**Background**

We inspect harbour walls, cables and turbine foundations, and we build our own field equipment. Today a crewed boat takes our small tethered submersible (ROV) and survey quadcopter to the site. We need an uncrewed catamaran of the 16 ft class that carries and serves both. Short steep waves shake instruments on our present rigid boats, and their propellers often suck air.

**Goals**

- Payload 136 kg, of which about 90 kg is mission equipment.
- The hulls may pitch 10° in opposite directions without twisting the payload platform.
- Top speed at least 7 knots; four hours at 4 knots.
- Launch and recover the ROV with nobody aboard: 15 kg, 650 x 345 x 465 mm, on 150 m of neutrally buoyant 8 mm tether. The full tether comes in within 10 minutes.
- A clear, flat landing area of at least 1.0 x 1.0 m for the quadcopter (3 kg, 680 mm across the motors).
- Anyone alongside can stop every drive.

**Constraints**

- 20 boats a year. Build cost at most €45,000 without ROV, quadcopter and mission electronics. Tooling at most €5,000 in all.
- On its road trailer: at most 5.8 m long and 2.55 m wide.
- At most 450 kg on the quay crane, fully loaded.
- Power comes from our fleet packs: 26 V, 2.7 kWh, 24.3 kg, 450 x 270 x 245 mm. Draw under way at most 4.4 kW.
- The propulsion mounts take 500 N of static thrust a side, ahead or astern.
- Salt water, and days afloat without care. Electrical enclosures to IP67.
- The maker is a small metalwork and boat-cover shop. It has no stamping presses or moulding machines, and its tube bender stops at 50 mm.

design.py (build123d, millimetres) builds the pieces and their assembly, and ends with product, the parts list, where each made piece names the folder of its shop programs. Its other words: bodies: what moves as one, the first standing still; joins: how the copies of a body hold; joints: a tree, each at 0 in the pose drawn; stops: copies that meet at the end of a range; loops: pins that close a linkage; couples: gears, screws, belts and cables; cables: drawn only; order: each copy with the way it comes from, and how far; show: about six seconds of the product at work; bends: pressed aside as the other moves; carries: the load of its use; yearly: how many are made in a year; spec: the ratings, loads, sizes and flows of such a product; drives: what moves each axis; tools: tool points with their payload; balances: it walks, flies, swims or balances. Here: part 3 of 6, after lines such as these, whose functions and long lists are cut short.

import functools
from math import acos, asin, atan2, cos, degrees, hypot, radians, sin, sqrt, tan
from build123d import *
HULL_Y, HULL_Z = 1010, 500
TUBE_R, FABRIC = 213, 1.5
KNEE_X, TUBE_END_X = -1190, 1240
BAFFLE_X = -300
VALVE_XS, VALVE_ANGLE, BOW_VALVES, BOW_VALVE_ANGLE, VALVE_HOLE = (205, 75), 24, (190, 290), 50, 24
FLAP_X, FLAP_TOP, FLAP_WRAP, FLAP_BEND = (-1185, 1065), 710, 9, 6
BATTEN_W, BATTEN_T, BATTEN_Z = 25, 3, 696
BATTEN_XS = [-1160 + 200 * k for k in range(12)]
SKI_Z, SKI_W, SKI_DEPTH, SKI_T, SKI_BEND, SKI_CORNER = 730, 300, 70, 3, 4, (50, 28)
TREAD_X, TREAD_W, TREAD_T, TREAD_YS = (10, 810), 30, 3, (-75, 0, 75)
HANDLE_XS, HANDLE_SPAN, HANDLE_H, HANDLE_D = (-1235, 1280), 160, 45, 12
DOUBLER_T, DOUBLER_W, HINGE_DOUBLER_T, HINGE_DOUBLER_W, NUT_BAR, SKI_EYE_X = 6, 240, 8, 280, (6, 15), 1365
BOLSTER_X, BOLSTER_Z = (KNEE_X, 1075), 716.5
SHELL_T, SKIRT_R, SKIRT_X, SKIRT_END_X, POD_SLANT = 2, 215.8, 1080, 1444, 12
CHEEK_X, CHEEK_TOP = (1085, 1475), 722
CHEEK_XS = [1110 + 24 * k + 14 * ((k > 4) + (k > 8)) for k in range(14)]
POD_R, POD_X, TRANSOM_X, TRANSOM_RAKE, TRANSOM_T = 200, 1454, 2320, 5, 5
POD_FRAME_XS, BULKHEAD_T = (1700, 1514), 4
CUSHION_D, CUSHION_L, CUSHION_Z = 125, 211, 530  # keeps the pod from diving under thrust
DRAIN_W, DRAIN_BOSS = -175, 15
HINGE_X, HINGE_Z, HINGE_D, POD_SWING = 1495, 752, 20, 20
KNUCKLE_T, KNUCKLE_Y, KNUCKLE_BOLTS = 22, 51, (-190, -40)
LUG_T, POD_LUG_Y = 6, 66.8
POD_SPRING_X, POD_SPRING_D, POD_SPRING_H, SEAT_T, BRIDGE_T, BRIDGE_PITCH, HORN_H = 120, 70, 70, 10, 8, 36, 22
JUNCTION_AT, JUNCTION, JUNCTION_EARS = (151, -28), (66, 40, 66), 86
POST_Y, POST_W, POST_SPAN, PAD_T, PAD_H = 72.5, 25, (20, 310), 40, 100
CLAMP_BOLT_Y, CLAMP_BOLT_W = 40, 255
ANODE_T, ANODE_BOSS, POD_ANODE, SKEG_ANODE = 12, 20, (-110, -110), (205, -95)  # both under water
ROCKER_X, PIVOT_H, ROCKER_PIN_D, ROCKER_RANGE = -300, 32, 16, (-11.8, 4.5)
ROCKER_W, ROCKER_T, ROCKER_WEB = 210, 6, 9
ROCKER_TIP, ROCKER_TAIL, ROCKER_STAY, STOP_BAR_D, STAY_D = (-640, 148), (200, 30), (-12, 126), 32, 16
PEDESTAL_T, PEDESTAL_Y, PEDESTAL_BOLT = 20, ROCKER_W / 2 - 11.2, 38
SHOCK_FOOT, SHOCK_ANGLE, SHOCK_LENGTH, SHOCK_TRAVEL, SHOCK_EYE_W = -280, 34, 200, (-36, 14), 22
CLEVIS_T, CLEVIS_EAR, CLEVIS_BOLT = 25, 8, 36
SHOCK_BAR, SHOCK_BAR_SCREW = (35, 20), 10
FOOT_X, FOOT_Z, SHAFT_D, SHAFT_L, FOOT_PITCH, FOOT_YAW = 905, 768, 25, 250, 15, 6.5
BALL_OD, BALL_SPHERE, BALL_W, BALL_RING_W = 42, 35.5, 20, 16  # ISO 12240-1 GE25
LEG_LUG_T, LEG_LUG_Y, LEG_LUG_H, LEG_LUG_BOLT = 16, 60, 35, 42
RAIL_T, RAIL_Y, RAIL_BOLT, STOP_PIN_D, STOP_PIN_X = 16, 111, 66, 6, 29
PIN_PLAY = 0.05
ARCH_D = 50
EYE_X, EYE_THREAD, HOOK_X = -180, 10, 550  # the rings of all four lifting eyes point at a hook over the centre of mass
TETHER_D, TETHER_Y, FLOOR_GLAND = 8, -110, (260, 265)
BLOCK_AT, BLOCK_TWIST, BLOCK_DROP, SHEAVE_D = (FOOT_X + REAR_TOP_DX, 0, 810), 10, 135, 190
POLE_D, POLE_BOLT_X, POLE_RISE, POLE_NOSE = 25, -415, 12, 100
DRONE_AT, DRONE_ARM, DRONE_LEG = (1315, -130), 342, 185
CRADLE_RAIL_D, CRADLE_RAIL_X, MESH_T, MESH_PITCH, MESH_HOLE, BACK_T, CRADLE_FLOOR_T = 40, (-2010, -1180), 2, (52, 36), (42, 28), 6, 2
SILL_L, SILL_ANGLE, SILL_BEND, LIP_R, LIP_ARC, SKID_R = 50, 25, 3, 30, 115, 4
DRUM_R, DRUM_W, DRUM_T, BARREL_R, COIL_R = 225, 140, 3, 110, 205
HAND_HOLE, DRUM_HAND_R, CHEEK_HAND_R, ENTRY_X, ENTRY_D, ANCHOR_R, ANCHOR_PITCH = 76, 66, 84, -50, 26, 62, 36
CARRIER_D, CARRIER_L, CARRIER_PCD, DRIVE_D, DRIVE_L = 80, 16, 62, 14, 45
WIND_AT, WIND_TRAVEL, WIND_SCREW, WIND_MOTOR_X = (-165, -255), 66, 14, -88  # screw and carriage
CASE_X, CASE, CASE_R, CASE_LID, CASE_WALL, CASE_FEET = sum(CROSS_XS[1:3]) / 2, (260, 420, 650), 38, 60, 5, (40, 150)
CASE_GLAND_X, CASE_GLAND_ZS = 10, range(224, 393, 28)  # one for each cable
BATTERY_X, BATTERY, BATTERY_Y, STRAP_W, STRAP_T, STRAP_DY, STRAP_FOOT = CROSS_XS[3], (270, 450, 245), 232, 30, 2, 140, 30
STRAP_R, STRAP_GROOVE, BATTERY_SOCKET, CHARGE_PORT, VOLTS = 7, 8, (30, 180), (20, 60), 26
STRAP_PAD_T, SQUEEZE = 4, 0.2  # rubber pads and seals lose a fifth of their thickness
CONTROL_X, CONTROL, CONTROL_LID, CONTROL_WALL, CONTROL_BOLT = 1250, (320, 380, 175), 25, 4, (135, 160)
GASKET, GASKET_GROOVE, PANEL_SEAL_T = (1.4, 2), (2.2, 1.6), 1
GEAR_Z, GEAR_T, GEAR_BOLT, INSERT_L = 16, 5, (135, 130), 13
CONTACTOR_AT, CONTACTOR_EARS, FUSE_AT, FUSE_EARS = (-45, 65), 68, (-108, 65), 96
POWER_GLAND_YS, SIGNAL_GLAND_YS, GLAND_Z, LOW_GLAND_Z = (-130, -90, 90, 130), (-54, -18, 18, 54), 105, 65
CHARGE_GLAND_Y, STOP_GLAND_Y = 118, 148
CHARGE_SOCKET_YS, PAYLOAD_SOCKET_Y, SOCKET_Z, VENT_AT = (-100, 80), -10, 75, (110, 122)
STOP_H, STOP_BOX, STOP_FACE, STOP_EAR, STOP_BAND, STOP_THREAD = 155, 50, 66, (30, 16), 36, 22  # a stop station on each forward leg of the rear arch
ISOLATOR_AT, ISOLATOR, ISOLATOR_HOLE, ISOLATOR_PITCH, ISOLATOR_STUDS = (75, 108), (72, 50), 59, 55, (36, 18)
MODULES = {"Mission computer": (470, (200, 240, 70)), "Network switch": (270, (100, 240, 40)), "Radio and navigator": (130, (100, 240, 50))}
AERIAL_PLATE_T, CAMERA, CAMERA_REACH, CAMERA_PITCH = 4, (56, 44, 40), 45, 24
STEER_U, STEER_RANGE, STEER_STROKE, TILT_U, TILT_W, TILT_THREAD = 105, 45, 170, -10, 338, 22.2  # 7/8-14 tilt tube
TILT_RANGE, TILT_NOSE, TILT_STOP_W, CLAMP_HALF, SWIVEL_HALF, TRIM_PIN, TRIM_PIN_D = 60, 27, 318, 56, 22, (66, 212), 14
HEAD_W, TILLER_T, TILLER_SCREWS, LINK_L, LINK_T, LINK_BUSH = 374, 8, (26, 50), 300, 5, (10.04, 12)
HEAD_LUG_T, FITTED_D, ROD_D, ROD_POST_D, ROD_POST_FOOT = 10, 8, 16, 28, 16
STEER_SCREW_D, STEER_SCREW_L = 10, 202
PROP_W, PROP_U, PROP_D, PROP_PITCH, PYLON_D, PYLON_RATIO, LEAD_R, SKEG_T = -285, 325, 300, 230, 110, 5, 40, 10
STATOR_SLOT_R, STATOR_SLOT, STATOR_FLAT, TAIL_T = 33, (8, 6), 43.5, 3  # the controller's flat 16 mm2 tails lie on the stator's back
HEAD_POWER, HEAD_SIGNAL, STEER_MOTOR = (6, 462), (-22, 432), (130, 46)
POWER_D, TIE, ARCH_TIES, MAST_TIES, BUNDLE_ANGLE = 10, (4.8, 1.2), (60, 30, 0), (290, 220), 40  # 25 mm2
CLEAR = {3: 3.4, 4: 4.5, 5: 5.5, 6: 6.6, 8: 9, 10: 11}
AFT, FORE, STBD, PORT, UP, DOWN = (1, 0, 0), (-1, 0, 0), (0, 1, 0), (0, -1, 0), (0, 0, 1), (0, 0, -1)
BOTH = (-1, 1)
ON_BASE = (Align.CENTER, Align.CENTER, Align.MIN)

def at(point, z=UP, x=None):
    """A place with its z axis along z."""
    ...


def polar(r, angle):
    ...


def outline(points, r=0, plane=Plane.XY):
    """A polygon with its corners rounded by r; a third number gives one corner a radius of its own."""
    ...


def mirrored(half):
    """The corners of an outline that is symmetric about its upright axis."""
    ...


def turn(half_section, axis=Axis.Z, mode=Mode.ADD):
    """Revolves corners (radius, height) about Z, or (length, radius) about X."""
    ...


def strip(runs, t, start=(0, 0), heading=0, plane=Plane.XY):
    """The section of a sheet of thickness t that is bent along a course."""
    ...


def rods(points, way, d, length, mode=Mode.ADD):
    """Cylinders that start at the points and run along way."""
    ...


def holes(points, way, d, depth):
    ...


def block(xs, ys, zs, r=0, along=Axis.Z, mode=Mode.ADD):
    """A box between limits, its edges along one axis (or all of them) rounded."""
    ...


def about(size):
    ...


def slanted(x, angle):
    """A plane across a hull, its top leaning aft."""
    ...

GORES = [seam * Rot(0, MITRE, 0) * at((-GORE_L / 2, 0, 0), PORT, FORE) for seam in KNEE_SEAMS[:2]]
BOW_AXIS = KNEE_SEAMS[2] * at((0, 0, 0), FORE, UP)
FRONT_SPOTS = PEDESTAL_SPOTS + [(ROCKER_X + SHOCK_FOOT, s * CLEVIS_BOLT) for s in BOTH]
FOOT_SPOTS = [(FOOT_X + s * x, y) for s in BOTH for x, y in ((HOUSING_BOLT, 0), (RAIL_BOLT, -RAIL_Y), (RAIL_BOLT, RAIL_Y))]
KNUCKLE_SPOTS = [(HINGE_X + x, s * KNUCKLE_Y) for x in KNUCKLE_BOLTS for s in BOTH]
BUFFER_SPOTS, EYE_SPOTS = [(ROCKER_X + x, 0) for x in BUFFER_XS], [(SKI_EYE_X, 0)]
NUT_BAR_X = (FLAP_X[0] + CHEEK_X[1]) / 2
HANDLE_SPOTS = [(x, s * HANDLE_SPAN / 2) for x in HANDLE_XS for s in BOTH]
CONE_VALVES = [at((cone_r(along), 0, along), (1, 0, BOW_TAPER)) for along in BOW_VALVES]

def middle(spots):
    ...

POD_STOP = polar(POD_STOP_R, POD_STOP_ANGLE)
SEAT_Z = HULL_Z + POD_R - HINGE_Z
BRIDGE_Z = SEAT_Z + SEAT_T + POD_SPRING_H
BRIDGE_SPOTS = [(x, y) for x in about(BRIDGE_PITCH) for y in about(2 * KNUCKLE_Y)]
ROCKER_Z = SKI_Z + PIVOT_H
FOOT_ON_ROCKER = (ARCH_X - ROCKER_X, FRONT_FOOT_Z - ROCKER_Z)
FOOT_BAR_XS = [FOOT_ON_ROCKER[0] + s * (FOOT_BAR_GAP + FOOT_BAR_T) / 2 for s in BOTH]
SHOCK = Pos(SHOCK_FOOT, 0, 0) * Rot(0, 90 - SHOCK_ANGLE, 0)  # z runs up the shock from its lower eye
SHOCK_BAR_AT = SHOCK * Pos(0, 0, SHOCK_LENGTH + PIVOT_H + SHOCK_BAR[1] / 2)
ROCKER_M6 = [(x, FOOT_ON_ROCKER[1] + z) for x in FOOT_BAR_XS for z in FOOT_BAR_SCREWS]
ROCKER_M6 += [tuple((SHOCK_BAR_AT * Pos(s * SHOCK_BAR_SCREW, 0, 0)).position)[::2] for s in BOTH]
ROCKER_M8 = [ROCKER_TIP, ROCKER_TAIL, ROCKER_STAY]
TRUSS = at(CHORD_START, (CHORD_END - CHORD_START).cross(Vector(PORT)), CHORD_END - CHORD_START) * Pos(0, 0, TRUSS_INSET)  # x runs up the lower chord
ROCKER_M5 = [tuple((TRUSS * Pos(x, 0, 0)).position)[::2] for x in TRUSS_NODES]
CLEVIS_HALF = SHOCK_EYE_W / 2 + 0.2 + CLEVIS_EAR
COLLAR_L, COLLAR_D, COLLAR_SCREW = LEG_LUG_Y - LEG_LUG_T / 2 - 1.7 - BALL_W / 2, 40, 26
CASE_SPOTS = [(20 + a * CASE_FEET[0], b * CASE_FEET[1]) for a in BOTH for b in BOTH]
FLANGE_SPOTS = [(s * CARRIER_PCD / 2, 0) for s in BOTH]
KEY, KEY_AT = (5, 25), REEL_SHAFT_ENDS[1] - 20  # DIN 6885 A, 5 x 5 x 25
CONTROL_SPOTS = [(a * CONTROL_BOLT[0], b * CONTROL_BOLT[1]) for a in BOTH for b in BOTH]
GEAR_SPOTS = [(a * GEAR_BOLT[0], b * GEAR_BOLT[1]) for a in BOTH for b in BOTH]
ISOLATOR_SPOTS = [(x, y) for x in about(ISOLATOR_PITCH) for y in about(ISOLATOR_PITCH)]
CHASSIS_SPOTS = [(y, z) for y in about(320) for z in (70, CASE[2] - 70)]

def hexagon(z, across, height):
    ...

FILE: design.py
def make_steering_actuator():
    """Its union nut screws onto either end of the tilt tube; the motor lies under its screw, which reaches into the tube to follow the rod."""
    with BuildPart() as actuator:
        rods([(0, -56, 0)], PORT, 30, 156)
        rods([(0, 40 - STEER_MOTOR[0], -STEER_MOTOR[1])], PORT, 52, 80)
        extrude(outline(mirrored([(31, -76), (31, -30), (20, 20)]), 16, Plane.XZ.offset(165)), 40)
        holes([(0, -56, 0)], PORT, 16.1, 151)
        holes([(0, -56, 0)], PORT, TILT_THREAD, 18)
        rods([(0, -207, 0)], STBD, STEER_SCREW_D, STEER_SCREW_L)
    return actuator.part


def make_steering_rod():
    with BuildPart() as rod:
        rods([(0, -120, 0)], STBD, ROD_D - 0.04, LINK_L + 135)
        holes([(0, -120, 0)], STBD, STEER_SCREW_D + 0.1, STEER_SCREW_L)
        holes([(-ROD_D / 2, LINK_L, 0)], AFT, STOP_PIN_D, ROD_D)
    return rod.part


def make_tilt_tube_nut():
    """Its long sleeve guides and wipes the steering rod."""
    with BuildPart() as nut:
        hexagon(0, 32, 15)
        turn([(0, 15), (15, 15), (15, 24), (13, 26), (13, 116), (15, 118), (15, 130), (0, 130)])
        holes([(0, 0, 0)], UP, ROD_D + 0.1, 130)
        holes([(0, 0, 0)], UP, TILT_THREAD, 18)
    return nut.part


def make_reel_gearmotor():
    """A hollow-shaft worm gear on a flange at z = 0, its motor and encoder pointing to -Y."""
    with BuildPart() as gear:
        Cylinder(CARRIER_D / 2, 6, align=ON_BASE)
        rods([(0, 0, 6)], UP, 44, 12)
        block((-24, 24), (-45, 40), (18, 70), 8)
        block((-20, 62), (-70, -22), (18, 70), 8)
        rods([(30, -70, 44)], PORT, 62, 125)
        rods([(30, -195, 44)], PORT, 44, 22)
        holes([(x, y, 0) for x, y in FLANGE_SPOTS], UP, CLEAR[6], 6)
        holes([(0, 0, 0)], UP, 25.1, 62)
        holes([(0, 0, 30)], UP, 42, 20.2)
    return gear.part


def make_reel_worm_wheel():
    with BuildPart() as wheel:
        turn([(7, 1), (12.5, 1), (12.5, 30.1), (20, 30.1), (20, 50.1), (12.5, 50.1), (12.5, 60), (7, 60)])
        block((0, 9.3), about(KEY[0]), (0, 60), mode=Mode.SUBTRACT)
    return wheel.part


def make_slip_ring():
    with BuildPart() as stator:
        turn([(10.6, 0), (CARRIER_D / 2 - 1, 0), (CARRIER_D / 2 - 1, 6), (19, 6), (19, 38, 3), (0, 38), (0, 32), (10.6, 32)])
        holes([(x, y, 0) for x, y in FLANGE_SPOTS], UP, CLEAR[6], 6)
    return stator.part


def make_slip_ring_rotor():
    with BuildPart() as rotor:
        turn([(0, -10), (6, -10), (6, 0), (10.5, 0), (10.5, 31), (0, 31)])
    return rotor.part


def make_level_wind():
    """A lead screw and a guide rod between a gear head and an end block, along X."""
    half = ROCKER_W / 2
    with BuildPart() as wind:
        block((-half, -WIND_TRAVEL - 13), about(76), about(76), 14, Axis.X)
        block((WIND_TRAVEL + 13, half), about(56), about(36), 6, Axis.X)
        rods([(-half, y, 0) for y in about(26)], AFT, 12, ROCKER_W)
        rods([(WIND_MOTOR_X, 0, -30)], DOWN, 32, 83)
        for s in BOTH:
            holes([(s * half, y, 0) for y in about(2 * WIND_SCREW)], (-s, 0, 0), 6, 14)
    return wind.part


def make_wind_carriage():
    reach = TETHER_Y - WIND_AT[0]
    with BuildPart() as carriage:
        block(about(26), (-28, reach + 16), about(30), 6)
        holes([(-13, y, 0) for y in about(26)], AFT, 12.1, 26)
        bell = outline([(0, -15), (11.5, -15), (6, 0, 35), (11.5, 15), (0, 15)], plane=Plane.XZ.offset(-reach))
        revolve(bell, Axis((0, reach, 0), UP), mode=Mode.SUBTRACT)
    return carriage.part


# ---------------------------------------------------------------- outboard, from the middle of the transom

def make_outboard_bracket():
    """Hooks over the transom pad and bears the tilt tube. Its trim pin and the lever of its tilt lock are drawn as part of it"""
    top, back, half, (pin_u, pin_w) = POST_SPAN[1], PAD_T + 14, CLAMP_HALF - 0.2, TRIM_PIN
    hook = [(PAD_T, 175, 0), (back, 175), (back, top + 14), (25, TILT_W + 16), (-30, TILT_W + 18, 14), (-30, top - 20), (-1, top - 20), (-1, top, 0), (PAD_T, top, 0)]
    with BuildPart() as bracket:
        extrude(outline(hook, 5, Plane.XZ), half, both=True)
        for y in (half - 7, -half):
            extrude(outline([(back - 6, 192), (84, 192), (84, 236), (back - 6, top)], 2, Plane.XZ.offset(y)), 7)
        rods([(pin_u, -half - 6, pin_w)], STBD, TRIM_PIN_D, 2 * half + 12)
        extrude(outline([(48, 240), (58, 228), (104, 268), (94, 282)], 5, Plane.XZ.offset(half)), 10)
        block((-40, back), about(2 * SWIVEL_HALF + 0.4), (TILT_STOP_W, HEAD_W), mode=Mode.SUBTRACT)
        holes([(TILT_U, -half, TILT_W)], STBD, TILT_THREAD + 0.1, 2 * half)
        holes([(PAD_T, s * CLAMP_BOLT_Y, CLAMP_BOLT_W) for s in BOTH], AFT, CLEAR[8], 14)
    return bracket.part


def make_swivel_bracket():
    """Turns with the tilt tube, carries the leg, and bears on the trim pin. Tilted up, its nose meets the clamp."""
    heel, neck, reach = TRIM_PIN[0] + TRIM_PIN_D / 2, PAD_T + 17, CLAMP_HALF + 16
    low, high = TILT_W - 16, TILT_W + 16
    nose = Vector(TILT_U, TILT_W) + polar(TILT_NOSE, 180 + degrees(asin((TILT_W - TILT_STOP_W) / TILT_NOSE)) - TILT_RANGE)
    web = [(TILT_U - 8, low, 15), (neck, low, 2), (neck, 240), (heel, 224), (heel, 200), (STEER_U, 200), (STEER_U, high), (TILT_U - 18, high, 5), (nose.X, nose.Y)]
    with BuildPart() as swivel:
        extrude(outline(web, plane=Plane.XZ), SWIVEL_HALF, both=True)
        rods([(STEER_U, 0, 185)], UP, 56, 170)
        rods([(TILT_U, -reach, TILT_W)], STBD, TILT_THREAD, 2 * reach)
        holes([(STEER_U, 0, 185)], UP, 40.1, 170)
        holes([(TILT_U, -reach, TILT_W)], STBD, ROD_D + 0.1, 2 * reach)
    return swivel.part


def foil(w, grow=0):
    """The leg's section at the height w."""
    nose, tail, half = STEER_U - 30 - grow, 210 + grow, 26 + grow
    corners = [(nose, half, half - 2), (STEER_U + 30, half, 90), (tail, 4 + grow, 3)]
    return outline(corners + [(u, -y, r) for u, y, r in reversed(corners)], plane=Plane.XY.offset(w))


def make_outboard_leg():
    """The shaft tube with its fairings; the motor leads run down inside it."""
    with BuildPart() as leg:
        extrude(foil(184.8), HEAD_W - 184.8)
        block((0, STEER_U + 31), about(80), (180, HEAD_W), mode=Mode.SUBTRACT)
        extrude(foil(PROP_W + 65), 184.8 - PROP_W - 65)
        rods([(STEER_U, 0, 180)], UP, 40, HEAD_W - 180)
        rods([(STEER_U, 0, 355.2)], UP, 54, HEAD_W - 355.2)
        for s in BOTH:
            rods([(STEER_U + 45, 0, w) for w in (215, 340)], (0, s, 0), 10, 24)  # screws of the fairing
        holes([(STEER_U, 0, HEAD_W)], DOWN, 30, HEAD_W - PROP_W)
    return leg.part


def make_outboard_band():
    with BuildPart() as band:
        extrude(foil(145, 4), 32)
        extrude(foil(145), 32, mode=Mode.SUBTRACT)
    return band.part


def make_outboard_fin():
    """The anti-ventilation plate."""
    with BuildPart() as fin:
        extrude(outline([(50, -30), (270, -75), (270, 75), (50, 30)], 26, Plane.XY.offset(-96)), 6)
        extrude(foil(-96), 6, mode=Mode.SUBTRACT)
    return fin.part


HEAD_SIDE, HEAD_HALF = [(72, HEAD_W), (238, HEAD_W), (220, 490), (88, 490), (58, 415)], 42


def make_outboard_head():
    with BuildPart() as head:
        extrude(outline(HEAD_SIDE, 12, Plane.XZ), HEAD_HALF, both=True)
        block((215, 275), about(64), (395, 482), 14, None)
        block((TILLER_SCREWS[0] - 10, 90), about(28), (HEAD_W, HEAD_W + HEAD_LUG_T), 8)
        block((88, 205), about(70), (HEAD_W + 8, 480), mode=Mode.SUBTRACT)
        holes([(STEER_U, 0, HEAD_W)], UP, 30, 10)
        holes([(u, 0, HEAD_W) for u in TILLER_SCREWS], UP, FITTED_D, HEAD_LUG_T)
        holes([(50, s * HEAD_POWER[0], HEAD_POWER[1]) for s in BOTH], AFT, POWER_D + 0.4, 34)  # keyed sockets
        holes([(50, *HEAD_SIGNAL)], AFT, 6.4, 34)
    return head.part


def make_outboard_frame():
    """The guard round both sides of the head, joined aft by the handle."""
    with BuildPart() as frame:
        for y in (HEAD_HALF, -HEAD_HALF - 10):
            with BuildSketch(Plane.XZ.offset(y)):
                add(outline(HEAD_SIDE, 18))
                offset(amount=-15, mode=Mode.SUBTRACT)
            extrude(amount=10)
        runs = [75, (25, 90), 2 * HEAD_HALF - 40, (25, 90), 75]
        extrude(strip(runs, 10, (222, -HEAD_HALF - 5), plane=Plane.XY.offset(420)), 34, dir=UP)
    return frame.part


def make_pylon():
    """The motor barrel along X, with its neck and skeg."""
    r, skeg_u = PYLON_D / 2, 250
    skeg_w = (skeg_u * sin(radians(TRANSOM_RAKE)) - HULL_Z) / cos(radians(TRANSOM_RAKE)) - PROP_W
    with BuildPart() as pylon:
        turn([(45, 0), (45, r), (215, r, 120), (290, 32), (290, 0)], Axis.X)
        extrude(foil(20), 45)
        extrude(outline([(105, -40), (190, skeg_w - 60 * tan(radians(TRANSOM_RAKE))), (skeg_u, skeg_w), (skeg_u, -30)], plane=Plane.XZ), SKEG_T / 2, both=True)
        turn([(45, 0), (45, 48), (150, 48), (150, 14), (158, 14), (158, 8), (164, 8), (164, 42), (208, 42), (208, 17.5), (262, 17.5), (262, 15),
              (284, 15), (284, 9), (290, 9), (290, 0)], Axis.X, Mode.SUBTRACT)
        holes([(STEER_U, 0, 65)], DOWN, 30, 25)
        holes([(SKEG_ANODE[0], -SKEG_T / 2, SKEG_ANODE[1])], STBD, CLEAR[6], SKEG_T)
    return pylon.part


def turned_along(*half_section):
    with BuildPart() as part:
        turn(list(half_section), Axis.X)
    return part.part


def make_pylon_nose():
    r = PYLON_D / 2
    with BuildPart() as nose:
        turn([(-25, 0), (-25, r, 50), (45, r), (45, 48), (48, 48), (48, 45.6), (52, 45.6), (52, 48), (56, 48), (56, 14), (46, 14), (46, 44),
              (-15, 44, 38), (-15, 0)], Axis.X)
        block((46, 56), about(17), (LEAD_R - 3, LEAD_R + 3), mode=Mode.SUBTRACT)
    return nose.part


def make_pylon_seal():
    """An O-ring of 3 mm cord, squeezed by a fifth."""
    with BuildPart() as seal:
        with Locations(at((50, 0, 0), AFT)):
            Torus(46.8, 1.5)
    return seal.part


def make_motor_controller():
    with BuildPart() as board:
        rods([(40, 0, 0)], AFT, 84, 6)
        rods([(40, *polar(28, 60 * k)) for k in range(6)], FORE, 14, 20)
    return board.part


def make_motor_stator():
    with BuildPart() as stator:
        with BuildSketch(Plane.YZ.offset(66)):
            Circle(48)
            Circle(30.5, mode=Mode.SUBTRACT)
            with PolarLocations(STATOR_SLOT_R, 12):
                Rectangle(*STATOR_SLOT, mode=Mode.SUBTRACT)
        extrude(amount=74)
        block((66, 140), about(17), (STATOR_FLAT, 48), mode=Mode.SUBTRACT)
    return stator.part


def make_motor_rotor():
    """Magnet rotor on its shaft, which ends in the sun gear."""
    return turned_along((48, 0), (48, 5.97), (56.1, 5.97), (56.1, 8), (66, 8), (66, 30), (140, 30), (140, 8), (149.9, 8), (149.9, 5.97), (168, 5.97), (168, 9), (192, 9), (192, 0))


def make_propeller_shaft():
    """With the planet carrier and its three planets."""
    with BuildPart() as shaft:
        turn([(195, 0), (195, 32), (205, 32), (205, 11), (207.9, 11), (207.9, 8.47), (PROP_U + 30, 8.47), (PROP_U + 30, 5), (PROP_U + 44, 5), (PROP_U + 44, 0)], Axis.X)
        planets = [(168, *polar(22.5, 120 * k)) for k in range(3)]
        rods(planets, AFT, 26.4, 24)
        rods(planets, AFT, 8, 28)
        rods([(PROP_U - 29, -16, 0)], STBD, 5, 32)  # drive pin
    return shaft.part


@functools.cache
def propeller_blade():
    rows = [(22, 44, 11), (55, 66, 8), (95, 78, 5), (128, 60, 3.5), (PROP_D / 2 - 1, 18, 2)]  # radius, chord, thickness
    with BuildPart() as blade:
        for r, chord, thick in rows:
            with BuildSketch(Plane.XY.offset(r)):
                Ellipse(chord / 2, thick / 2, rotation=degrees(atan2(radians(360) * r, PROP_PITCH)))
        loft()
    return blade.part


def make_propeller():
    blade = propeller_blade()
    with BuildPart() as propeller:
        turn([(-33, 8.5), (-33, 32), (10, 32, 40), (30, 22), (30, 8.5)], Axis.X)
        add([Rot(120 * k + 60, 0, 0) * blade for k in range(3)])
        block((-33, -26.5), about(33), about(5), mode=Mode.SUBTRACT)
    return propeller.part


# ---------------------------------------------------------------- boxes, sensors and cargo

def make_battery():
    """Grooves across its top take the straps; the keyed drive socket and the fused charge port are on its aft face."""
    length, width, high = BATTERY
    with BuildPart() as battery:
        block(about(length), about(width), (0, high), 8, None)
        for s in BOTH:
            groove = [s * STRAP_DY + y for y in about(STRAP_W + 0.4)]
            block(about(length), groove, (high / 2, high), mode=Mode.SUBTRACT)
            block(about(length), groove, (high / 4, high - STRAP_GROOVE), STRAP_R - STRAP_T / 2, Axis.Y)
            block(about(150), (s * width / 2, s * (width / 2 - 18)), (150, 195), 8, Axis.Y, Mode.SUBTRACT)  # grips
            block(about(110), (s * width / 2, s * (width / 2 - 6)), (20, 155), mode=Mode.SUBTRACT)
        rods([(length / 2, 0, BATTERY_SOCKET[1])], AFT, 40, BATTERY_SOCKET[0])
        rods([(length / 2, 0, CHARGE_PORT[1])], AFT, 24, CHARGE_PORT[0])
    return battery.part


SIGNAL_GLANDS = [(y, GLAND_Z) for y in SIGNAL_GLAND_YS] + [(y, LOW_GLAND_Z) for y in (0, *about(2 * CHARGE_GLAND_Y), *about(2 * STOP_GLAND_Y))]
AFT_FITTINGS = {"Panel socket": [(y, SOCKET_Z) for y in CHARGE_SOCKET_YS], "Payload socket": [(PAYLOAD_SOCKET_Y, SOCKET_Z)], "Vent plug": [VENT_AT]}
CONTROL_HIGH = CONTROL[2] - CONTROL_LID
LID_SPOTS = [(a * (CONTROL[0] / 2 - 6), b * (CONTROL[1] / 2 - 6)) for a in BOTH for b in BOTH]
ISOLATOR_WALL = at((ISOLATOR_AT[0], CONTROL[1] / 2 - CONTROL_WALL, ISOLATOR_AT[1]), PORT, AFT)  # z points into the box

def gasket(opening, section=GASKET):
    """A band in the rim round an opening."""
    (length, width, r), (band, height) = opening, section
    with BuildPart() as part:
        with BuildSketch():
            for grow, mode in ((2 + band / 2, Mode.ADD), (2 - band / 2, Mode.SUBTRACT)):
                RectangleRounded(length + 2 * grow, width + 2 * grow, r + grow, mode=mode)
        extrude(amount=height)
    return part.part


CONTROL_OPENING = (CONTROL[0] - 2 * CONTROL_WALL, CONTROL[1] - 2 * CONTROL_WALL, 21)
CASE_OPENING, CASE_RIM = (CASE[1] - 2 * CASE_WALL, CASE[2] - 2 * CASE_WALL, CASE_R - CASE_WALL), at((CASE_LID - CASE[0] / 2, 0, CASE[2] / 2), FORE, STBD)


def make_control_box():
    length, width, _ = CONTROL
    with BuildPart() as box:
        block(about(length), about(width), (0, CONTROL_HIGH), 5)
        block(about(length - 2 * CONTROL_WALL), about(width - 2 * CONTROL_WALL), (CONTROL_WALL, CONTROL_HIGH), CONTROL_OPENING[2], mode=Mode.SUBTRACT)
        rods([(x, y, 0) for x, y in CONTROL_SPOTS + GEAR_SPOTS], UP, 18, GEAR_Z)
        holes([(x, y, 0) for x, y in CONTROL_SPOTS], UP, 6, INSERT_L)  # blind inserts, so that no screw passes the seal
        holes([(x, y, GEAR_Z) for x, y in GEAR_SPOTS], DOWN, 6, INSERT_L)
        holes([(x, y, CONTROL_HIGH) for x, y in LID_SPOTS], DOWN, 4, 14)
        holes([(-length / 2, y, GLAND_Z) for y in POWER_GLAND_YS], AFT, 20.2, CONTROL_WALL)
        holes([(-length / 2, y, z) for y, z in SIGNAL_GLANDS], AFT, 16.2, CONTROL_WALL)
        holes([(0, -width / 2, GLAND_Z)], STBD, 16.2, width)
        holes([(length / 2, y, z) for spots in AFT_FITTINGS.values() for y, z in spots], FORE, 16.2, CONTROL_WALL)
        for spots, d in (([(0, 0)], ISOLATOR_HOLE), (ISOLATOR_SPOTS, CLEAR[5])):
            holes([(ISOLATOR_WALL * Pos(spot)).position for spot in spots], STBD, d, CONTROL_WALL)
    return box.part


def make_control_lid():
    length, width, _ = CONTROL
    groove = gasket(CONTROL_OPENING, GASKET_GROOVE)
    with BuildPart() as lid:
        block(about(length + 4), about(width + 4), (0, CONTROL_LID), 7)
        block(about(length - 2 * CONTROL_WALL), about(width - 2 * CONTROL_WALL), (0, CONTROL_LID - CONTROL_WALL), CONTROL_OPENING[2], mode=Mode.SUBTRACT)
        add(groove, mode=Mode.SUBTRACT)
        holes([(x, y, 0) for x, y in LID_SPOTS], UP, CLEAR[4], CONTROL_LID)
    return lid.part


def make_pod_junction():
    """The pod's leads plug in here, so that the pod can come off."""
    length, high, deep = JUNCTION
    with BuildPart() as junction:
        block(about(JUNCTION_EARS + 18), about(24), (0, 5), 8)
        block(about(length - 16), about(high), (0, deep), 8)
        for z, d in ((41, 28), (14, 16)):
            rods([(-length / 2, 0, z)], AFT, d, length)
        holes([(x, 0, 0) for x in about(JUNCTION_EARS)], UP, CLEAR[6], 5)
    return junction.part


def panel_socket(width, high):
    with BuildPart() as socket:
        block(about(width), about(high), (0, 3), 4)
        turn([(0, -16), (8, -16), (8, 3), (12, 3), (12, 14), (9, 14), (9, 6), (0, 6)])
    return socket.part


def make_vent_plug():
    with BuildPart() as plug:
        turn([(0, -13), (8, -13), (8, 0), (10, 0), (10, 7, 3), (0, 7)])
    return plug.part


def make_stop_box():
    """Its saddle lies on a tube along Z, with an ear at each end for a band; its cable enters by a gland on +Y."""
    ear, reach = STOP_EAR
    with BuildPart() as box:
        block((reach, STOP_FACE), about(STOP_BOX), about(STOP_BOX), 6, Axis.X)
        rods([(reach, 0, -STOP_BAND - 8)], UP, ear, 2 * STOP_BAND + 16)
        rods([(STOP_FACE - 20, 0, 0)], STBD, 16, STOP_BOX / 2 + 14)
        holes([(0, 0, -STOP_BOX)], UP, ARCH_D, 2 * STOP_BOX)
        holes([(STOP_FACE, 0, 0)], FORE, STOP_THREAD, INSERT_L + 3)
    return box.part


def make_stop_button():
    stem = [(-INSERT_L, 0), (-INSERT_L, STOP_THREAD / 2), (0, STOP_THREAD / 2)]
    return turned_along(*[(STOP_FACE + x, *rest) for x, *rest in (*stem, (0, 15), (8, 15), (8, 9), (16, 9), (16, 20), (30, 20, 9), (30, 0))])


def make_isolator():
    """Sits behind the wall, its neck and knob outside, its four studs inside."""
    (side, deep), (pitch, stud) = ISOLATOR, ISOLATOR_STUDS
    with BuildPart() as switch:
        block(about(side), about(side), (0, deep), 6)
        rods([(0, 0, 0)], DOWN, ISOLATOR_HOLE - 1.5, 12)
        block(about(52), about(12), (-30, -12), 5)
        rods([(x, y, deep) for x in about(pitch) for y in about(pitch)], UP, 10, stud)
        holes([(x, y, 0) for x, y in ISOLATOR_SPOTS], UP, 5, INSERT_L)
    return switch.part


def make_isolator_gasket():
    with BuildPart() as seal:
        block(about(ISOLATOR[0]), about(ISOLATOR[0]), (0, GASKET[1]), 6)
        for spots, d in (([(0, 0)], ISOLATOR_HOLE), (ISOLATOR_SPOTS, CLEAR[5])):
            holes([(x, y, 0) for x, y in spots], UP, d, GASKET[1])
    return seal.part


def make_contactor():
    with BuildPart() as contactor:
        block(about(24), about(CONTACTOR_EARS + 14), (0, 5), 8)
        Cylinder(26, 58, align=ON_BASE)
        rods([(x, 0, 58) for x in about(26)], UP, 8, 14)
        holes([(0, y, 0) for y in about(CONTACTOR_EARS)], UP, CLEAR[4], 5)
    return contactor.part


def make_fuse_holder():
    with BuildPart() as holder:
        block(about(30), about(FUSE_EARS + 14), (0, 5), 5)
        block(about(30), about(78), (5, 30), 4)
        rods([(0, y, 30) for y in about(51)], UP, 8, 12)
        holes([(0, y, 0) for y in about(FUSE_EARS)], UP, CLEAR[4], 5)
    return holder.part


CHASSIS_X = CASE[0] / 2 - 16
DISH_AT, PUCK_AT = (-30, -10), (80, 160)


@functools.cache
def case_body():
    """A ribbed transit case on its end, with a heat exchanger and fan aft. Its lid, forward, has four latches and no hinge: it comes off sideways."""
    length, width, high = CASE
    with BuildPart() as case:
        block(about(length), about(width), (0, high), CASE_R, None)
        for z in (95, 200, 420, 515, 565):
            block((-length / 2 + 10, length / 2 + 6), about(width + 20), (z - 4, z + 4), CASE_R)
        block((length / 2, length), about(width - 130), (50, high - 50), mode=Mode.SUBTRACT)
        for y in (-135, -85, 85, 135):
            block((-length / 2 + 10, length / 2 + 6), (y - 5, y + 5), (high - 150, high + 8), CASE_R, Axis.Y)
        for y in about(310):
            block((length / 2 - 20, length / 2 + 10), (y - 12, y + 12), (45, high - 45), 8, Axis.Y)  # skids
        block([CASE_LID - length / 2 + x for x in about(24)], about(width + 26), (0, high + 13), CASE_R, Axis.X)
        for s in BOTH:
            for z in (150, 470):
                block([CASE_LID - length / 2 + x for x in about(70)], (s * width / 2, s * (width / 2 + 18)), (z - 25, z + 25), 4, Axis.Y)  # latches
        block((20, 44), (-width / 2 - 24, -width / 2 + 2), (235, 400), 10, Axis.X)  # handle
        block(about(length - 2 * CASE_WALL), about(width - 2 * CASE_WALL), (CASE_WALL, high - CASE_WALL), CASE_R - CASE_WALL, None, Mode.SUBTRACT)
        block((CHASSIS_X, length / 2 + 10), about(250), (215, 495), 6, Axis.X)
        with Locations(*[(length / 2 + 22, 0, 241 + 23 * k) for k in range(11)]):
            Box(24, 220, 6)
        block((length / 2 + 34, length / 2 + 37), about(236), (222, 488), 4, Axis.X)  # cover, with a screw at each corner
        rods([(length / 2 + 10, y, z) for y in about(200) for z in (241, 471)], AFT, 14, 33)
        rods([(length / 2 + 10, 0, 350)], AFT, 160, 44)
        with BuildSketch(Plane((length / 2 + 54, 0, 350), z_dir=AFT)):
            with PolarLocations(48, 14):
                Rectangle(50, 8)
        extrude(amount=-14, mode=Mode.SUBTRACT)
        rods([(CHASSIS_X, y, z) for y, z in CHASSIS_SPOTS], AFT, 16, 13)
        holes([(CHASSIS_X, y, z) for y, z in CHASSIS_SPOTS], AFT, 6, INSERT_L)
        rods([(x, y, 0) for x, y in CASE_SPOTS], UP, 18, 20)
        holes([(x, y, 0) for x, y in CASE_SPOTS], UP, 6, 17)
        rods([(x, y, high) for x, y in (DISH_AT, PUCK_AT)], DOWN, 24, 18)
        holes([(x, y, high) for x, y in (DISH_AT, PUCK_AT)], DOWN, 15.9, 18)  # 5/8-11
        holes([(CASE_GLAND_X, width / 2, z) for z in CASE_GLAND_ZS], PORT, 16.2, CASE_WALL)
    return case.part


def case_part(keep):
    body, groove = case_body(), CASE_RIM * gasket(CASE_OPENING, GASKET_GROOVE)
    with BuildPart() as part:
        add(body)
        add(groove, mode=Mode.SUBTRACT)
        split(bisect_by=Plane.YZ.offset(CASE_LID - CASE[0] / 2), keep=keep)
    return part.part


def module(name):
    """A boxed unit with two ears, standing forward from the chassis plate."""
    high, width, deep = MODULES[name][1]
    with BuildPart() as part:
        block((-deep, 0), about(width), about(high), 5, Axis.X)
        block((-5, 0), about(width + 40), about(30), 5, Axis.X)
        holes([(0, y, 0) for y in about(width + 20)], FORE, CLEAR[4], 5)
    return part.part


def make_dish():
    with BuildPart() as dish:
        turn([(0, -15), (7.95, -15), (7.95, 0), (24, 0), (24, 20), (45, 55), (45, 82), (0, 82)])
        revolve(Pos(0, 0, 70) * Rot(0, 7, 0) * outline([(0, 0), (120, 0), (185, 14, 4), (110, 36, 150), (0, 36)], plane=Plane.XZ), Axis((0, 0, 70), (sin(radians(7)), 0, cos(radians(7)))))
    return dish.part


def make_gnss_puck():
    with BuildPart() as puck:
        turn([(0, -15), (7.95, -15), (7.95, 0), (12, 0), (9, 55), (18, 58), (18, 76, 9), (0, 76)])
    return puck.part


def whip(length):
    with BuildPart() as aerial:
        turn([(0, -16), (8, -16), (8, 0), (11, 0), (11, 25), (8, 30), (7, length, 4), (0, length)])
    return aerial.part


CAMERA_SPOTS = [(-CAMERA[0] / 2, y, CAMERA[2] / 2) for y in about(CAMERA_PITCH)]


def make_bow_camera():
    high, width, deep = CAMERA
    with BuildPart() as camera:
        block(about(high), about(width), (0, deep), 4)
        rods([(0, 0, deep)], UP, 30, 16)
        holes(CAMERA_SPOTS, AFT, 6, INSERT_L)
    return camera.part


def make_dome_camera():
    with BuildPart() as camera:
        rods([(0, 0, 0)], DOWN, 30, 14)
        block((-15, 60), about(30), (-22, -8), 10)
        rods([(45, 0, -14)], DOWN, 130, 60)
        with Locations((45, 0, -84)):
            Sphere(58)
        holes([(0, 0, 0)], DOWN, 8, 12)
    return camera.part


def make_hydrophone():
    """Its spigot is bonded into a lower rail of the cradle, which takes it under water with the ROV"""
    spigot = CRADLE_RAIL_D / 2 - 2.1
    with BuildPart() as head:
        turn([(0, -40), (spigot, -40), (spigot, 0), (21, 0, 1), (21, 85, 18), (0, 85)])
    return head.part


def make_tether_anchor():
    """The tether's aramid is potted in it, and its pairs end in a sealed plug; it stands on z = 0, along X"""
    axis = DRUM_W / 2 + ENTRY_X
    with BuildPart() as anchor:
        block(about(ANCHOR_PITCH + 16), about(16), (0, axis), 3)
        rods([(-32, 0, axis)], AFT, 18, 64)
        holes([(x, 0, 0) for x in about(ANCHOR_PITCH)], UP, 6, 10)
    return anchor.part


def make_brace_cap():
    with BuildPart() as head:
        turn([(POLE_D / 2 + 0.1, -25), (22, -25), (34, 0, 10), (34, 60, 20), (8, 110, 4), (0, 110), (0, 0), (POLE_D / 2 + 0.1, 0)])
    return head.part


def make_block_cheeks():
    with BuildPart() as cheeks:
        extrude(outline(mirrored([(24, -24, 20), (18, 85, 30), (34, BLOCK_DROP, 8)]), plane=Plane.YZ), 17, both=True)
        block(about(26.4), about(80), (-30, SHEAVE_D / 2 + 14), mode=Mode.SUBTRACT)
        rods([(-21, 0, 0)], AFT, 16, 42)
    return cheeks.part


def make_sheave():
    r = SHEAVE_D / 2
    return turned_along((-13, 8.05), (-13, r), (-9, r), (0, r - 22, 5), (9, r), (13, r), (13, 8.05))


def make_drone():
    with BuildPart() as drone:
        block(about(200), about(130), (DRONE_LEG - 22, DRONE_LEG + 22), 30)
        block(about(150), about(70), (DRONE_LEG + 22, DRONE_LEG + 66), 8)
        rods([(85, 0, DRONE_LEG)], UP, 8, 100)
        rods([(85, 0, DRONE_LEG + 100)], UP, 56, 14)
        for k in range(4):
            x, y = polar(DRONE_ARM, 45 + 90 * k)
            rods([(0, 0, DRONE_LEG)], (x, y, 0), 22, DRONE_ARM)
            rods([(x, y, 0)], UP, 11, DRONE_LEG + 58)
            rods([(x, y, 0)], UP, 18, 22)
            rods([(x, y, DRONE_LEG - 18)], UP, 44, 60)
            with BuildSketch(Plane.XY.offset(DRONE_LEG + 48)):
                with Locations((x, y)):
                    Ellipse(190, 14, rotation=40 * k + 20)
            extrude(amount=2)
    return drone.part


def make_rov():
    """A small inspection submersible on its tool skid, nose to -X, standing on z = 0."""
    with BuildPart() as rov:
        for y in (160, -148):
            with BuildSketch(Plane.XZ.offset(y)):
                add(outline([(0, 0, SKID_R), (650, 0), (650, 310), (60, 310), (0, 150)], 25))
                with Locations((335, 180)), GridLocations(290, 0, 2, 1):
                    RectangleRounded(230, 150, 30, mode=Mode.SUBTRACT)
            extrude(amount=-12)
        block((60, 640), about(310), (280, 310), 20)
        block((40, 620), about(310), (65, 85), 20)
        rods([(110, 0, 195)], AFT, 180, 480)
        with Locations((110, 0, 195)):
            Sphere(84)
        rods([(590, 0, 150)], AFT, 24, 40)
        for y in (-105, 105):
            rods([(150, y, 395)], AFT, 135, 90)
            holes([(150, y, 395)], AFT, 112, 90)
            rods([(130, y, 395)], AFT, 48, 130)
            block((180, 200), (y - 4, y + 4), (305, 395))
    return rov.part


def make_rov_float():
    with BuildPart() as foam:
        for y in (-82, 82):
            block((300, 530), (y - 72, y + 72), (230, 460), 66, None)
        block((360, 480), about(100), (290, 350))
        split(bisect_by=Plane.XY.offset(310))
    return foam.part


# ---------------------------------------------------------------- where each copy goes, in the order of assembly

PLACES, BODIES, JOINS = {}, {"tray": []}, []
SIDES = {-1: "port", 1: "starboard"}


class Bench:
    """A group of pieces that is put together step by step, in a frame of its own."""

    def __init__(self, name, body, frame=Location()):
        self.name, self.body, self.frame, self.steps = name, body, frame, []

    def copy(self, piece, place, body=None):
        PLACES.setdefault(piece, []).append(self.frame * place)
        name = f"{piece}-{len(PLACES[piece])}"
        BODIES.setdefault(body or self.body, []).append(name)
        return name

    def way(self, way, place=Location()):
        here = self.frame * place
        return [round(v, 6) for v in (here * Pos(way)).position - here.position]

    def step(self, names, way=UP, travel=100, path=None, **more):
        move = {"path": [self.way(leg) for leg in path]} if path else {"from": self.way(way), "travel": travel}
        self.steps.append({"put": names, **(more or move)})
        return names

    def put(self, piece, *places, way=None, travel=100, path=None, body=None, **joins):
        """Copies come in along way, or along their own z axis, and are joined to the copies named."""
        lots = {}
        for place in places or [Location()]:
            own = tuple(round(v, 6) for v in (place * Pos(UP)).position - place.position)
            lots.setdefault(way or own, []).append(self.copy(piece, place, body))
        names = [name for own, lot in lots.items() for name in self.step(lot, own, travel, path)]
        JOINS.extend([name, other, kind] for kind, others in joins.items() for name in names for other in others)
        return names

    def sleeves(self, piece, points, way, host):
        """Crush tubes about the points, pushed in along way and welded."""
        self.put(piece, *[at(p, way) * Rot(0, -90, 0) for p in points], way=tuple(way), travel=80, weld=[host])

    def unit(self, place, bodies, **move):
        """The parts of one bought unit, each on its body."""
        return self.step([self.copy(piece, place, body) for piece, body in bodies.items()], **move)

    def screw(self, kind, d, length, points, way, grip=0, reach=5, **more):
        """Screws with their heads on the points, and lock nuts beyond the grip. Those in tapped holes get threadlocker, which is not listed"""
        self.put(f"{kind} screw M{d}x{length}", *[at(p, way) for p in points], travel=length + reach, **more)
        if grip:
            self.put(f"Lock nut M{d}", *[at(Vector(p) - Vector(way) * grip, -Vector(way)) for p in points], travel=length - grip + 3, **more)

    def pin(self, piece, point, way, length, body=None):
        """A pivot pin, kept by a washer and a screw at each end."""
        self.put(piece, at(point, way), travel=length + 10, body=body)
        for out in (Vector(way), -Vector(way)):
            self.put("Pin washer", at(Vector(point) + out * length / 2, out), travel=20, body=body)
            self.screw("Button", 8, 16, [Vector(point) + out * (length / 2 + 1.5)], out, body=body)

    def through_wall(self, piece, nut, places, wall):
        """Fittings whose nuts squeeze a sealing washer by a fifth."""
        self.put(f"Panel seal {nut.split()[-1]}", *places, travel=20)
        self.put(piece, *[place * Pos(0, 0, (1 - SQUEEZE) * PANEL_SEAL_T) for place in places], travel=60)
        self.put(nut, *[place * at((0, 0, -wall), DOWN) for place in places], travel=46)

    def spherical_bearing(self, place, housing, ball_body):
        """A push fit between shoulder and circlip."""
        out = tuple((place * Pos(PORT)).position - place.position)
        self.unit(place, {"Ball outer ring": None, "Ball inner ring": ball_body}, way=out, travel=40)
        self.put("Circlip", place * at((0, -BALL_RING_W / 2 - 0.05, 0), PORT), travel=30, snap=housing)

    def take(self, other, way=UP, travel=300, path=None):
        self.steps.append({"group": other.name, "steps": other.steps})
        self.step(["@" + other.name], way, travel, path)


def hull_bench(s, name, body="hull", place=Location()):
    return Bench(f"{SIDES[s]} {name}", f"{SIDES[s]} {body}", Pos(0, s * HULL_Y, 0) * place)


def pontoon(s):
    """Flat-cut panels meet edge to edge, and a tape that laps each by 25 mm is heat welded over every seam."""
    b = hull_bench(s, "pontoon", place=Pos(0, 0, HULL_Z))
    inboard, knee = Rot(90 + s * (90 - VALVE_ANGLE), 0, 0), Pos(KNEE_X, 0, 0)
    bow = knee * BOW_AXIS * Rot(0, 0, s * (BOW_VALVE_ANGLE - 90))

    def wrap(piece, place, panels):
        tape = b.step([b.copy(piece, place)], in_place="wound")
        JOINS.extend([*tape, panel, "weld"] for panel in panels)

    tube = b.put("Pontoon tube", inboard)
    through = TUBE_END_X - KNEE_X
    baffle = b.put("Baffle", at((BAFFLE_X, 0, 0), AFT), travel=through, weld=tube)
    b.put("Baffle tape", at((BAFFLE_X, 0, 0), FORE), at((BAFFLE_X + FABRIC, 0, 0), AFT), travel=through, weld=tube + baffle)
    stern_tape = b.put("Baffle tape", at((TUBE_END_X - FABRIC, 0, 0), FORE), way=AFT, weld=tube)
    b.put("Baffle", at((TUBE_END_X - FABRIC, 0, 0), AFT), weld=tube + stern_tape)
    gores = tube
    for place in GORES:
        gores = gores + b.put("Knee gore", knee * place, way=FORE, weld=gores[-1:])
    cone = b.put("Bow cone", bow, weld=gores[-1:])
    wrap("Tube tape", inboard, tube)
    wrap("Knee tape", knee, gores + cone)
    b.put("Cone tape", bow, way=DOWN, travel=400, weld=cone)
    b.put("Bow cap", bow, glue=cone)
    for k in BOTH:
        b.put("Flap", at((sum(FLAP_X) / 2, 0, 0), UP, (k, 0, 0)), weld=tube)
    for piece, x, on_bow in zip(("Fill valve", "Relief valve"), VALVE_XS, CONE_VALVES):
        b.put(piece, inboard * at((x, TUBE_R, 0), STBD), glue=tube)
        b.put(piece, bow * on_bow, glue=cone)
    return b


def skirt(s):
    b = hull_bench(s, "skirt")
    shell = b.put("Skirt", Pos(SKIRT_X, 0, HULL_Z))
    bulkhead = b.put("Skirt bulkhead", at((TUBE_END_X, 0, HULL_Z), AFT, STBD), travel=300, weld=shell)
    b.put("Skirt cheek", *[Pos(CHEEK_X[0], y, BATTEN_Z) for y in about(SKI_W + SKI_T)], weld=shell)
    b.put("Pod cushion", Pos(TUBE_END_X + BULKHEAD_T, 0, CUSHION_Z), way=AFT, travel=300, glue=bulkhead)
    return b


SKI_UNDER = SKI_Z - SKI_T
DOUBLER_Z = SKI_UNDER - DOUBLER_T
HINGE_DOUBLER_Z = SKI_UNDER - HINGE_DOUBLER_T


def fit_rocker(b, s):
    side = SIDES[s]
    for k in BOTH:
        pedestal = b.put("Pedestal", Pos(ROCKER_X, k * PEDESTAL_Y, ROCKER_Z))
        b.put("Rocker bush", at((ROCKER_X, k * (PEDESTAL_Y + PEDESTAL_T / 2), ROCKER_Z), (0, k, 0)), travel=30, press=pedestal)
    b.put("Shock clevis", Pos(ROCKER_X + SHOCK_FOOT, 0, ROCKER_Z))
    b.take(rocker(s))
    b.pin("Rocker pin", (ROCKER_X, 0, ROCKER_Z), (0, s, 0), ROCKER_W + 2 * ROCKER_T, f"{side} rocker")
    lift, along = (Vector(x, 0, z) for x, z in (polar(1, SHOCK_ANGLE + 90), polar(1, SHOCK_ANGLE)))
    b.unit(SHOCK_AT, {"Shock damper": f"{side} shock damper", "Shock can": f"{side} shock can"}, path=[lift * 45, along * 400])
    for centre, body, out in zip(SHOCK_EYES, (None, f"{side} rocker"), (Vector(STBD), lift)):
        b.screw("Cap", 8, 50, [centre + (0, -CLEVIS_HALF, 0)], PORT, body=body)
        b.put("Lock nut M8", at(centre + (0, CLEVIS_HALF, 0), STBD), path=[(0, 15, 0), out * 200], body=body)
    b.screw("Button", 8, 25, [(x, y, DOUBLER_Z) for x, y in FRONT_SPOTS], DOWN)


def fit_rear_foot(b, s):
    shaft = f"{SIDES[s]} cross shaft"
    b.put("Foot base", Pos(FOOT_X, 0, SKI_Z))
    b.spherical_bearing(Pos(FOOT_X, 0, FOOT_Z), b.put("Ball housing", Pos(FOOT_X, 0, FOOT_Z)), shaft)
    b.put("Shaft collar", *[at((FOOT_X, k * BALL_W / 2, FOOT_Z), (0, k, 0), AFT) for k in BOTH], body=shaft)
    for k in BOTH:
        lug = Bench(f"{SIDES[s]} foot, {SIDES[k]} lug", "tray", b.frame * Pos(FOOT_X, k * LEG_LUG_Y, FOOT_Z))
        lug.put("Foot bush", at((0, -k * LEG_LUG_T / 2, 0), (0, -k, 0)), travel=30, press=lug.put("Leg lug"))
        b.take(lug, (0, k, 0), 100)
        rail = b.put("Guide rail", Pos(FOOT_X, k * RAIL_Y, FOOT_Z))
        b.put("Stop pin", *[Pos(FOOT_X + x, k * RAIL_Y, FOOT_Z - 26) for x in about(2 * STOP_PIN_X)], press=rail)
    b.pin("Cross shaft", (FOOT_X, 0, FOOT_Z), (0, s, 0), SHAFT_L, shaft)
    b.put("Set screw", *[at((FOOT_X + (SHAFT_D - PIN_PLAY) / 2 + 8, y, FOOT_Z), AFT) for y in about(BALL_W + 2 * COLLAR_SCREW)], travel=120, body=shaft)
    b.screw("Button", 8, 25, [(x, y, SKI_UNDER) for x, y in FOOT_SPOTS], DOWN)


def fit_pod(b, s):
    body, span, stop = f"{SIDES[s]} pod", 2 * POD_LUG_Y + LUG_T, Vector(HINGE_X + POD_STOP[0], 0, HINGE_Z + POD_STOP[1])
    for k in BOTH:
        knuckle = b.put("Knuckle", Pos(HINGE_X, k * KNUCKLE_Y, HINGE_Z))
        b.put("Pod bush", at((HINGE_X, k * (KNUCKLE_Y + KNUCKLE_T / 2), HINGE_Z), (0, k, 0)), travel=30, press=knuckle)
    bridge = Vector(HINGE_X + POD_SPRING_X, 0, HINGE_Z + BRIDGE_Z)
    b.put("Spring bridge", Pos(bridge), way=DOWN)
    b.screw("Button", 6, 20, [bridge + spot for spot in BRIDGE_SPOTS], DOWN)
    b.put("Pod spring", at(bridge, DOWN))
    b.put("Lock nut M10", Pos(bridge + (0, 0, BRIDGE_T)))
    b.put("Stop sleeve", at(stop + (0, LUG_T - span / 2, 0), STBD), travel=150, body=body)
    b.take(pod(s), AFT, 200)
    for centre in ((HINGE_X, 0, HINGE_Z), stop):
        b.pin("Pod pin", centre, (0, s, 0), span, body)
    b.screw("Button", 8, 25, [(x, y, HINGE_DOUBLER_Z) for x, y in KNUCKLE_SPOTS], DOWN)


def ski(s):
    """Each pin goes through its blocks and lines them up before they are screwed down; the pontoon covers the heads last."""
    b = hull_bench(s, "ski")
    top = b.put("Ski", Pos(0, 0, SKI_Z))
    b.put("Hinge doubler", Pos(middle(KNUCKLE_SPOTS), 0, HINGE_DOUBLER_Z), way=DOWN, weld=top)
    b.put("Rocker doubler", Pos(middle(FRONT_SPOTS), 0, DOUBLER_Z), way=DOWN, weld=top)
    b.put("Buffer doubler", *[Pos(x, y, DOUBLER_Z) for x, y in BUFFER_SPOTS], way=DOWN, weld=top)
    b.put("Nut bar", *[Pos(NUT_BAR_X, y, BATTEN_Z) for y in about(SKI_W - 2 * SKI_T - NUT_BAR[0])], way=DOWN, weld=top)
    b.put("Buffer", *[Pos(x, y, SKI_Z) for x, y in BUFFER_SPOTS])
    b.put("Lifting eye", at((SKI_EYE_X, 0, SKI_Z), UP, (SKI_EYE_X - HOOK_X, s * HULL_Y, 0)))
    b.screw("Button", EYE_THREAD, 25, [(SKI_EYE_X, 0, HINGE_DOUBLER_Z)], DOWN)
    b.put("Handle", *[at((x, 0, SKI_Z), AFT, STBD) for x in HANDLE_XS], way=UP)
    b.screw("Button", 6, 16, [(x, y, SKI_UNDER) for x, y in HANDLE_SPOTS], DOWN)
    b.put("Tread", *[Pos(sum(TREAD_X) / 2, y, SKI_Z) for y in TREAD_YS], glue=top)
    for fit in (fit_rocker, fit_rear_foot, fit_pod):
        fit(b, s)
    b.put("Ski bolster", Pos(sum(BOLSTER_X) / 2, 0, HULL_Z), way=DOWN, glue=top)
    return b


def rocker(s):
    b = hull_bench(s, "rocker", "rocker", Pos(ROCKER_X, 0, ROCKER_Z))
    b.put("Shock bar", SHOCK_BAR_AT * Rot(0, 0, 90))
    b.put("Shock clevis", SHOCK * at((0, 0, SHOCK_LENGTH), DOWN, FORE))
    b.put("Cap screw M8x35", *[SHOCK_BAR_AT * Pos(0, y, SHOCK_BAR[1] / 2) for y in about(2 * CLEVIS_BOLT)])
    for k in BOTH:
        b.put("Rocker side", Pos(0, k * (ROCKER_W + ROCKER_T) / 2, 0), way=(0, k, 0))
        if k < 0:
            b.put("Stop bar", *[at((x, 0, z), STBD) for x, z in (ROCKER_TIP, ROCKER_TAIL)])
            b.put("Stay", at((ROCKER_STAY[0], 0, ROCKER_STAY[1]), STBD))
            b.put("Foot bar", *[Pos(x, 0, FOOT_ON_ROCKER[1]) for x in FOOT_BAR_XS], way=STBD)
            b.put("Rocker truss", TRUSS, way=STBD, travel=ROCKER_W + 10)
        for d, length, spots in ((8, 20, ROCKER_M8), (6, 20, ROCKER_M6), (5, 16, ROCKER_M5)):
            b.screw("Button", d, length, [(x, k * (ROCKER_W / 2 + ROCKER_T), z) for x, z in spots], (0, k, 0))
    return b


SHOCK_AT = Pos(ROCKER_X, 0, ROCKER_Z) * SHOCK
SHOCK_EYES = [(SHOCK_AT * Pos(0, 0, z)).position for z in (0, SHOCK_LENGTH)]


def hull(s):
    b, (up, aft) = hull_bench(s, "hull"), polar(1, POD_SLANT + 3)
    b.take(pontoon(s))
    b.take(skirt(s), AFT, 200)
    b.take(ski(s), (aft, 0, up), 600)
    for k in BOTH:
        b.put("Batten", Pos(sum(FLAP_X) / 2, k * (SKI_W / 2 + FABRIC + BATTEN_T / 2), BATTEN_Z), way=(0, k, 0))
        for xs, length, t in ((BATTEN_XS, 16, FABRIC + BATTEN_T), (CHEEK_XS, 12, SKI_T)):
            b.screw("Button", 5, length, [(x, k * (SKI_W / 2 + t), BATTEN_Z) for x in xs], (0, k, 0))
    return b


OUTBOARD = Pos(TRANSOM_X, 0, HULL_Z) * Rot(0, TRANSOM_RAKE, 0)
POD_PLUGS = {s: at((HINGE_X + JUNCTION_AT[0], -s * (POD_LUG_Y + LUG_T / 2), HINGE_Z + JUNCTION_AT[1]), (0, -s, 0), AFT) for s in BOTH}  # inboard


def pod(s):
    """TIG welded, tight against water."""
    b, axis = hull_bench(s, "pod", "pod"), Pos(0, 0, HULL_Z)
    shell = b.put("Pod shell", Pos(POD_X, 0, HULL_Z))
    for x in POD_FRAME_XS:
        b.put("Pod frame", at((x, 0, HULL_Z), FORE), travel=350, weld=shell)
    b.put("Pod nose", axis * slanted(POD_X, POD_SLANT).location, way=FORE, weld=shell)
    transom = b.put("Transom", axis * slanted(TRANSOM_X, TRANSOM_RAKE).location, weld=shell)
    posts = b.put("Transom post", *[OUTBOARD * at((PAD_T / 2, y, sum(POST_SPAN) / 2), AFT, UP) for y in about(2 * POST_Y)], weld=transom)
    pad = b.put("Transom pad", OUTBOARD * at((PAD_T / 2, 0, POST_SPAN[1] - PAD_H / 2), UP, STBD), travel=150, weld=posts)
    lugs = b.put("Pod lug", *[Pos(HINGE_X, y, HINGE_Z) for y in about(2 * POD_LUG_Y)], weld=shell)
    b.put("Spring seat", Pos(HINGE_X + POD_SPRING_X, 0, HINGE_Z + SEAT_Z), weld=lugs)
    across, b.frame = b.frame, b.frame * OUTBOARD
    b.sleeves("Middle sleeve", [(PAD_T / 2, y, CLAMP_BOLT_W) for y in about(2 * CLAMP_BOLT_Y)], AFT, *pad)
    b.put("Anode boss", at((0, *POD_ANODE), AFT), weld=transom)
    b.put("Drain boss", at((0, 0, DRAIN_W), AFT), weld=transom)
    b.put("Drain plug", at((DRAIN_BOSS, 0, DRAIN_W), AFT))
    b.put("Anode", at((ANODE_BOSS, *POD_ANODE), AFT))
    b.screw("Cap", 6, 30, [(ANODE_BOSS + ANODE_T, *POD_ANODE)], AFT)
    b.frame = across * POD_PLUGS[s]
    b.put("Pod junction")
    b.screw("Button", 6, 20, [(x, 0, 5) for x in about(JUNCTION_EARS)], UP, 5 + LUG_T)
    return b
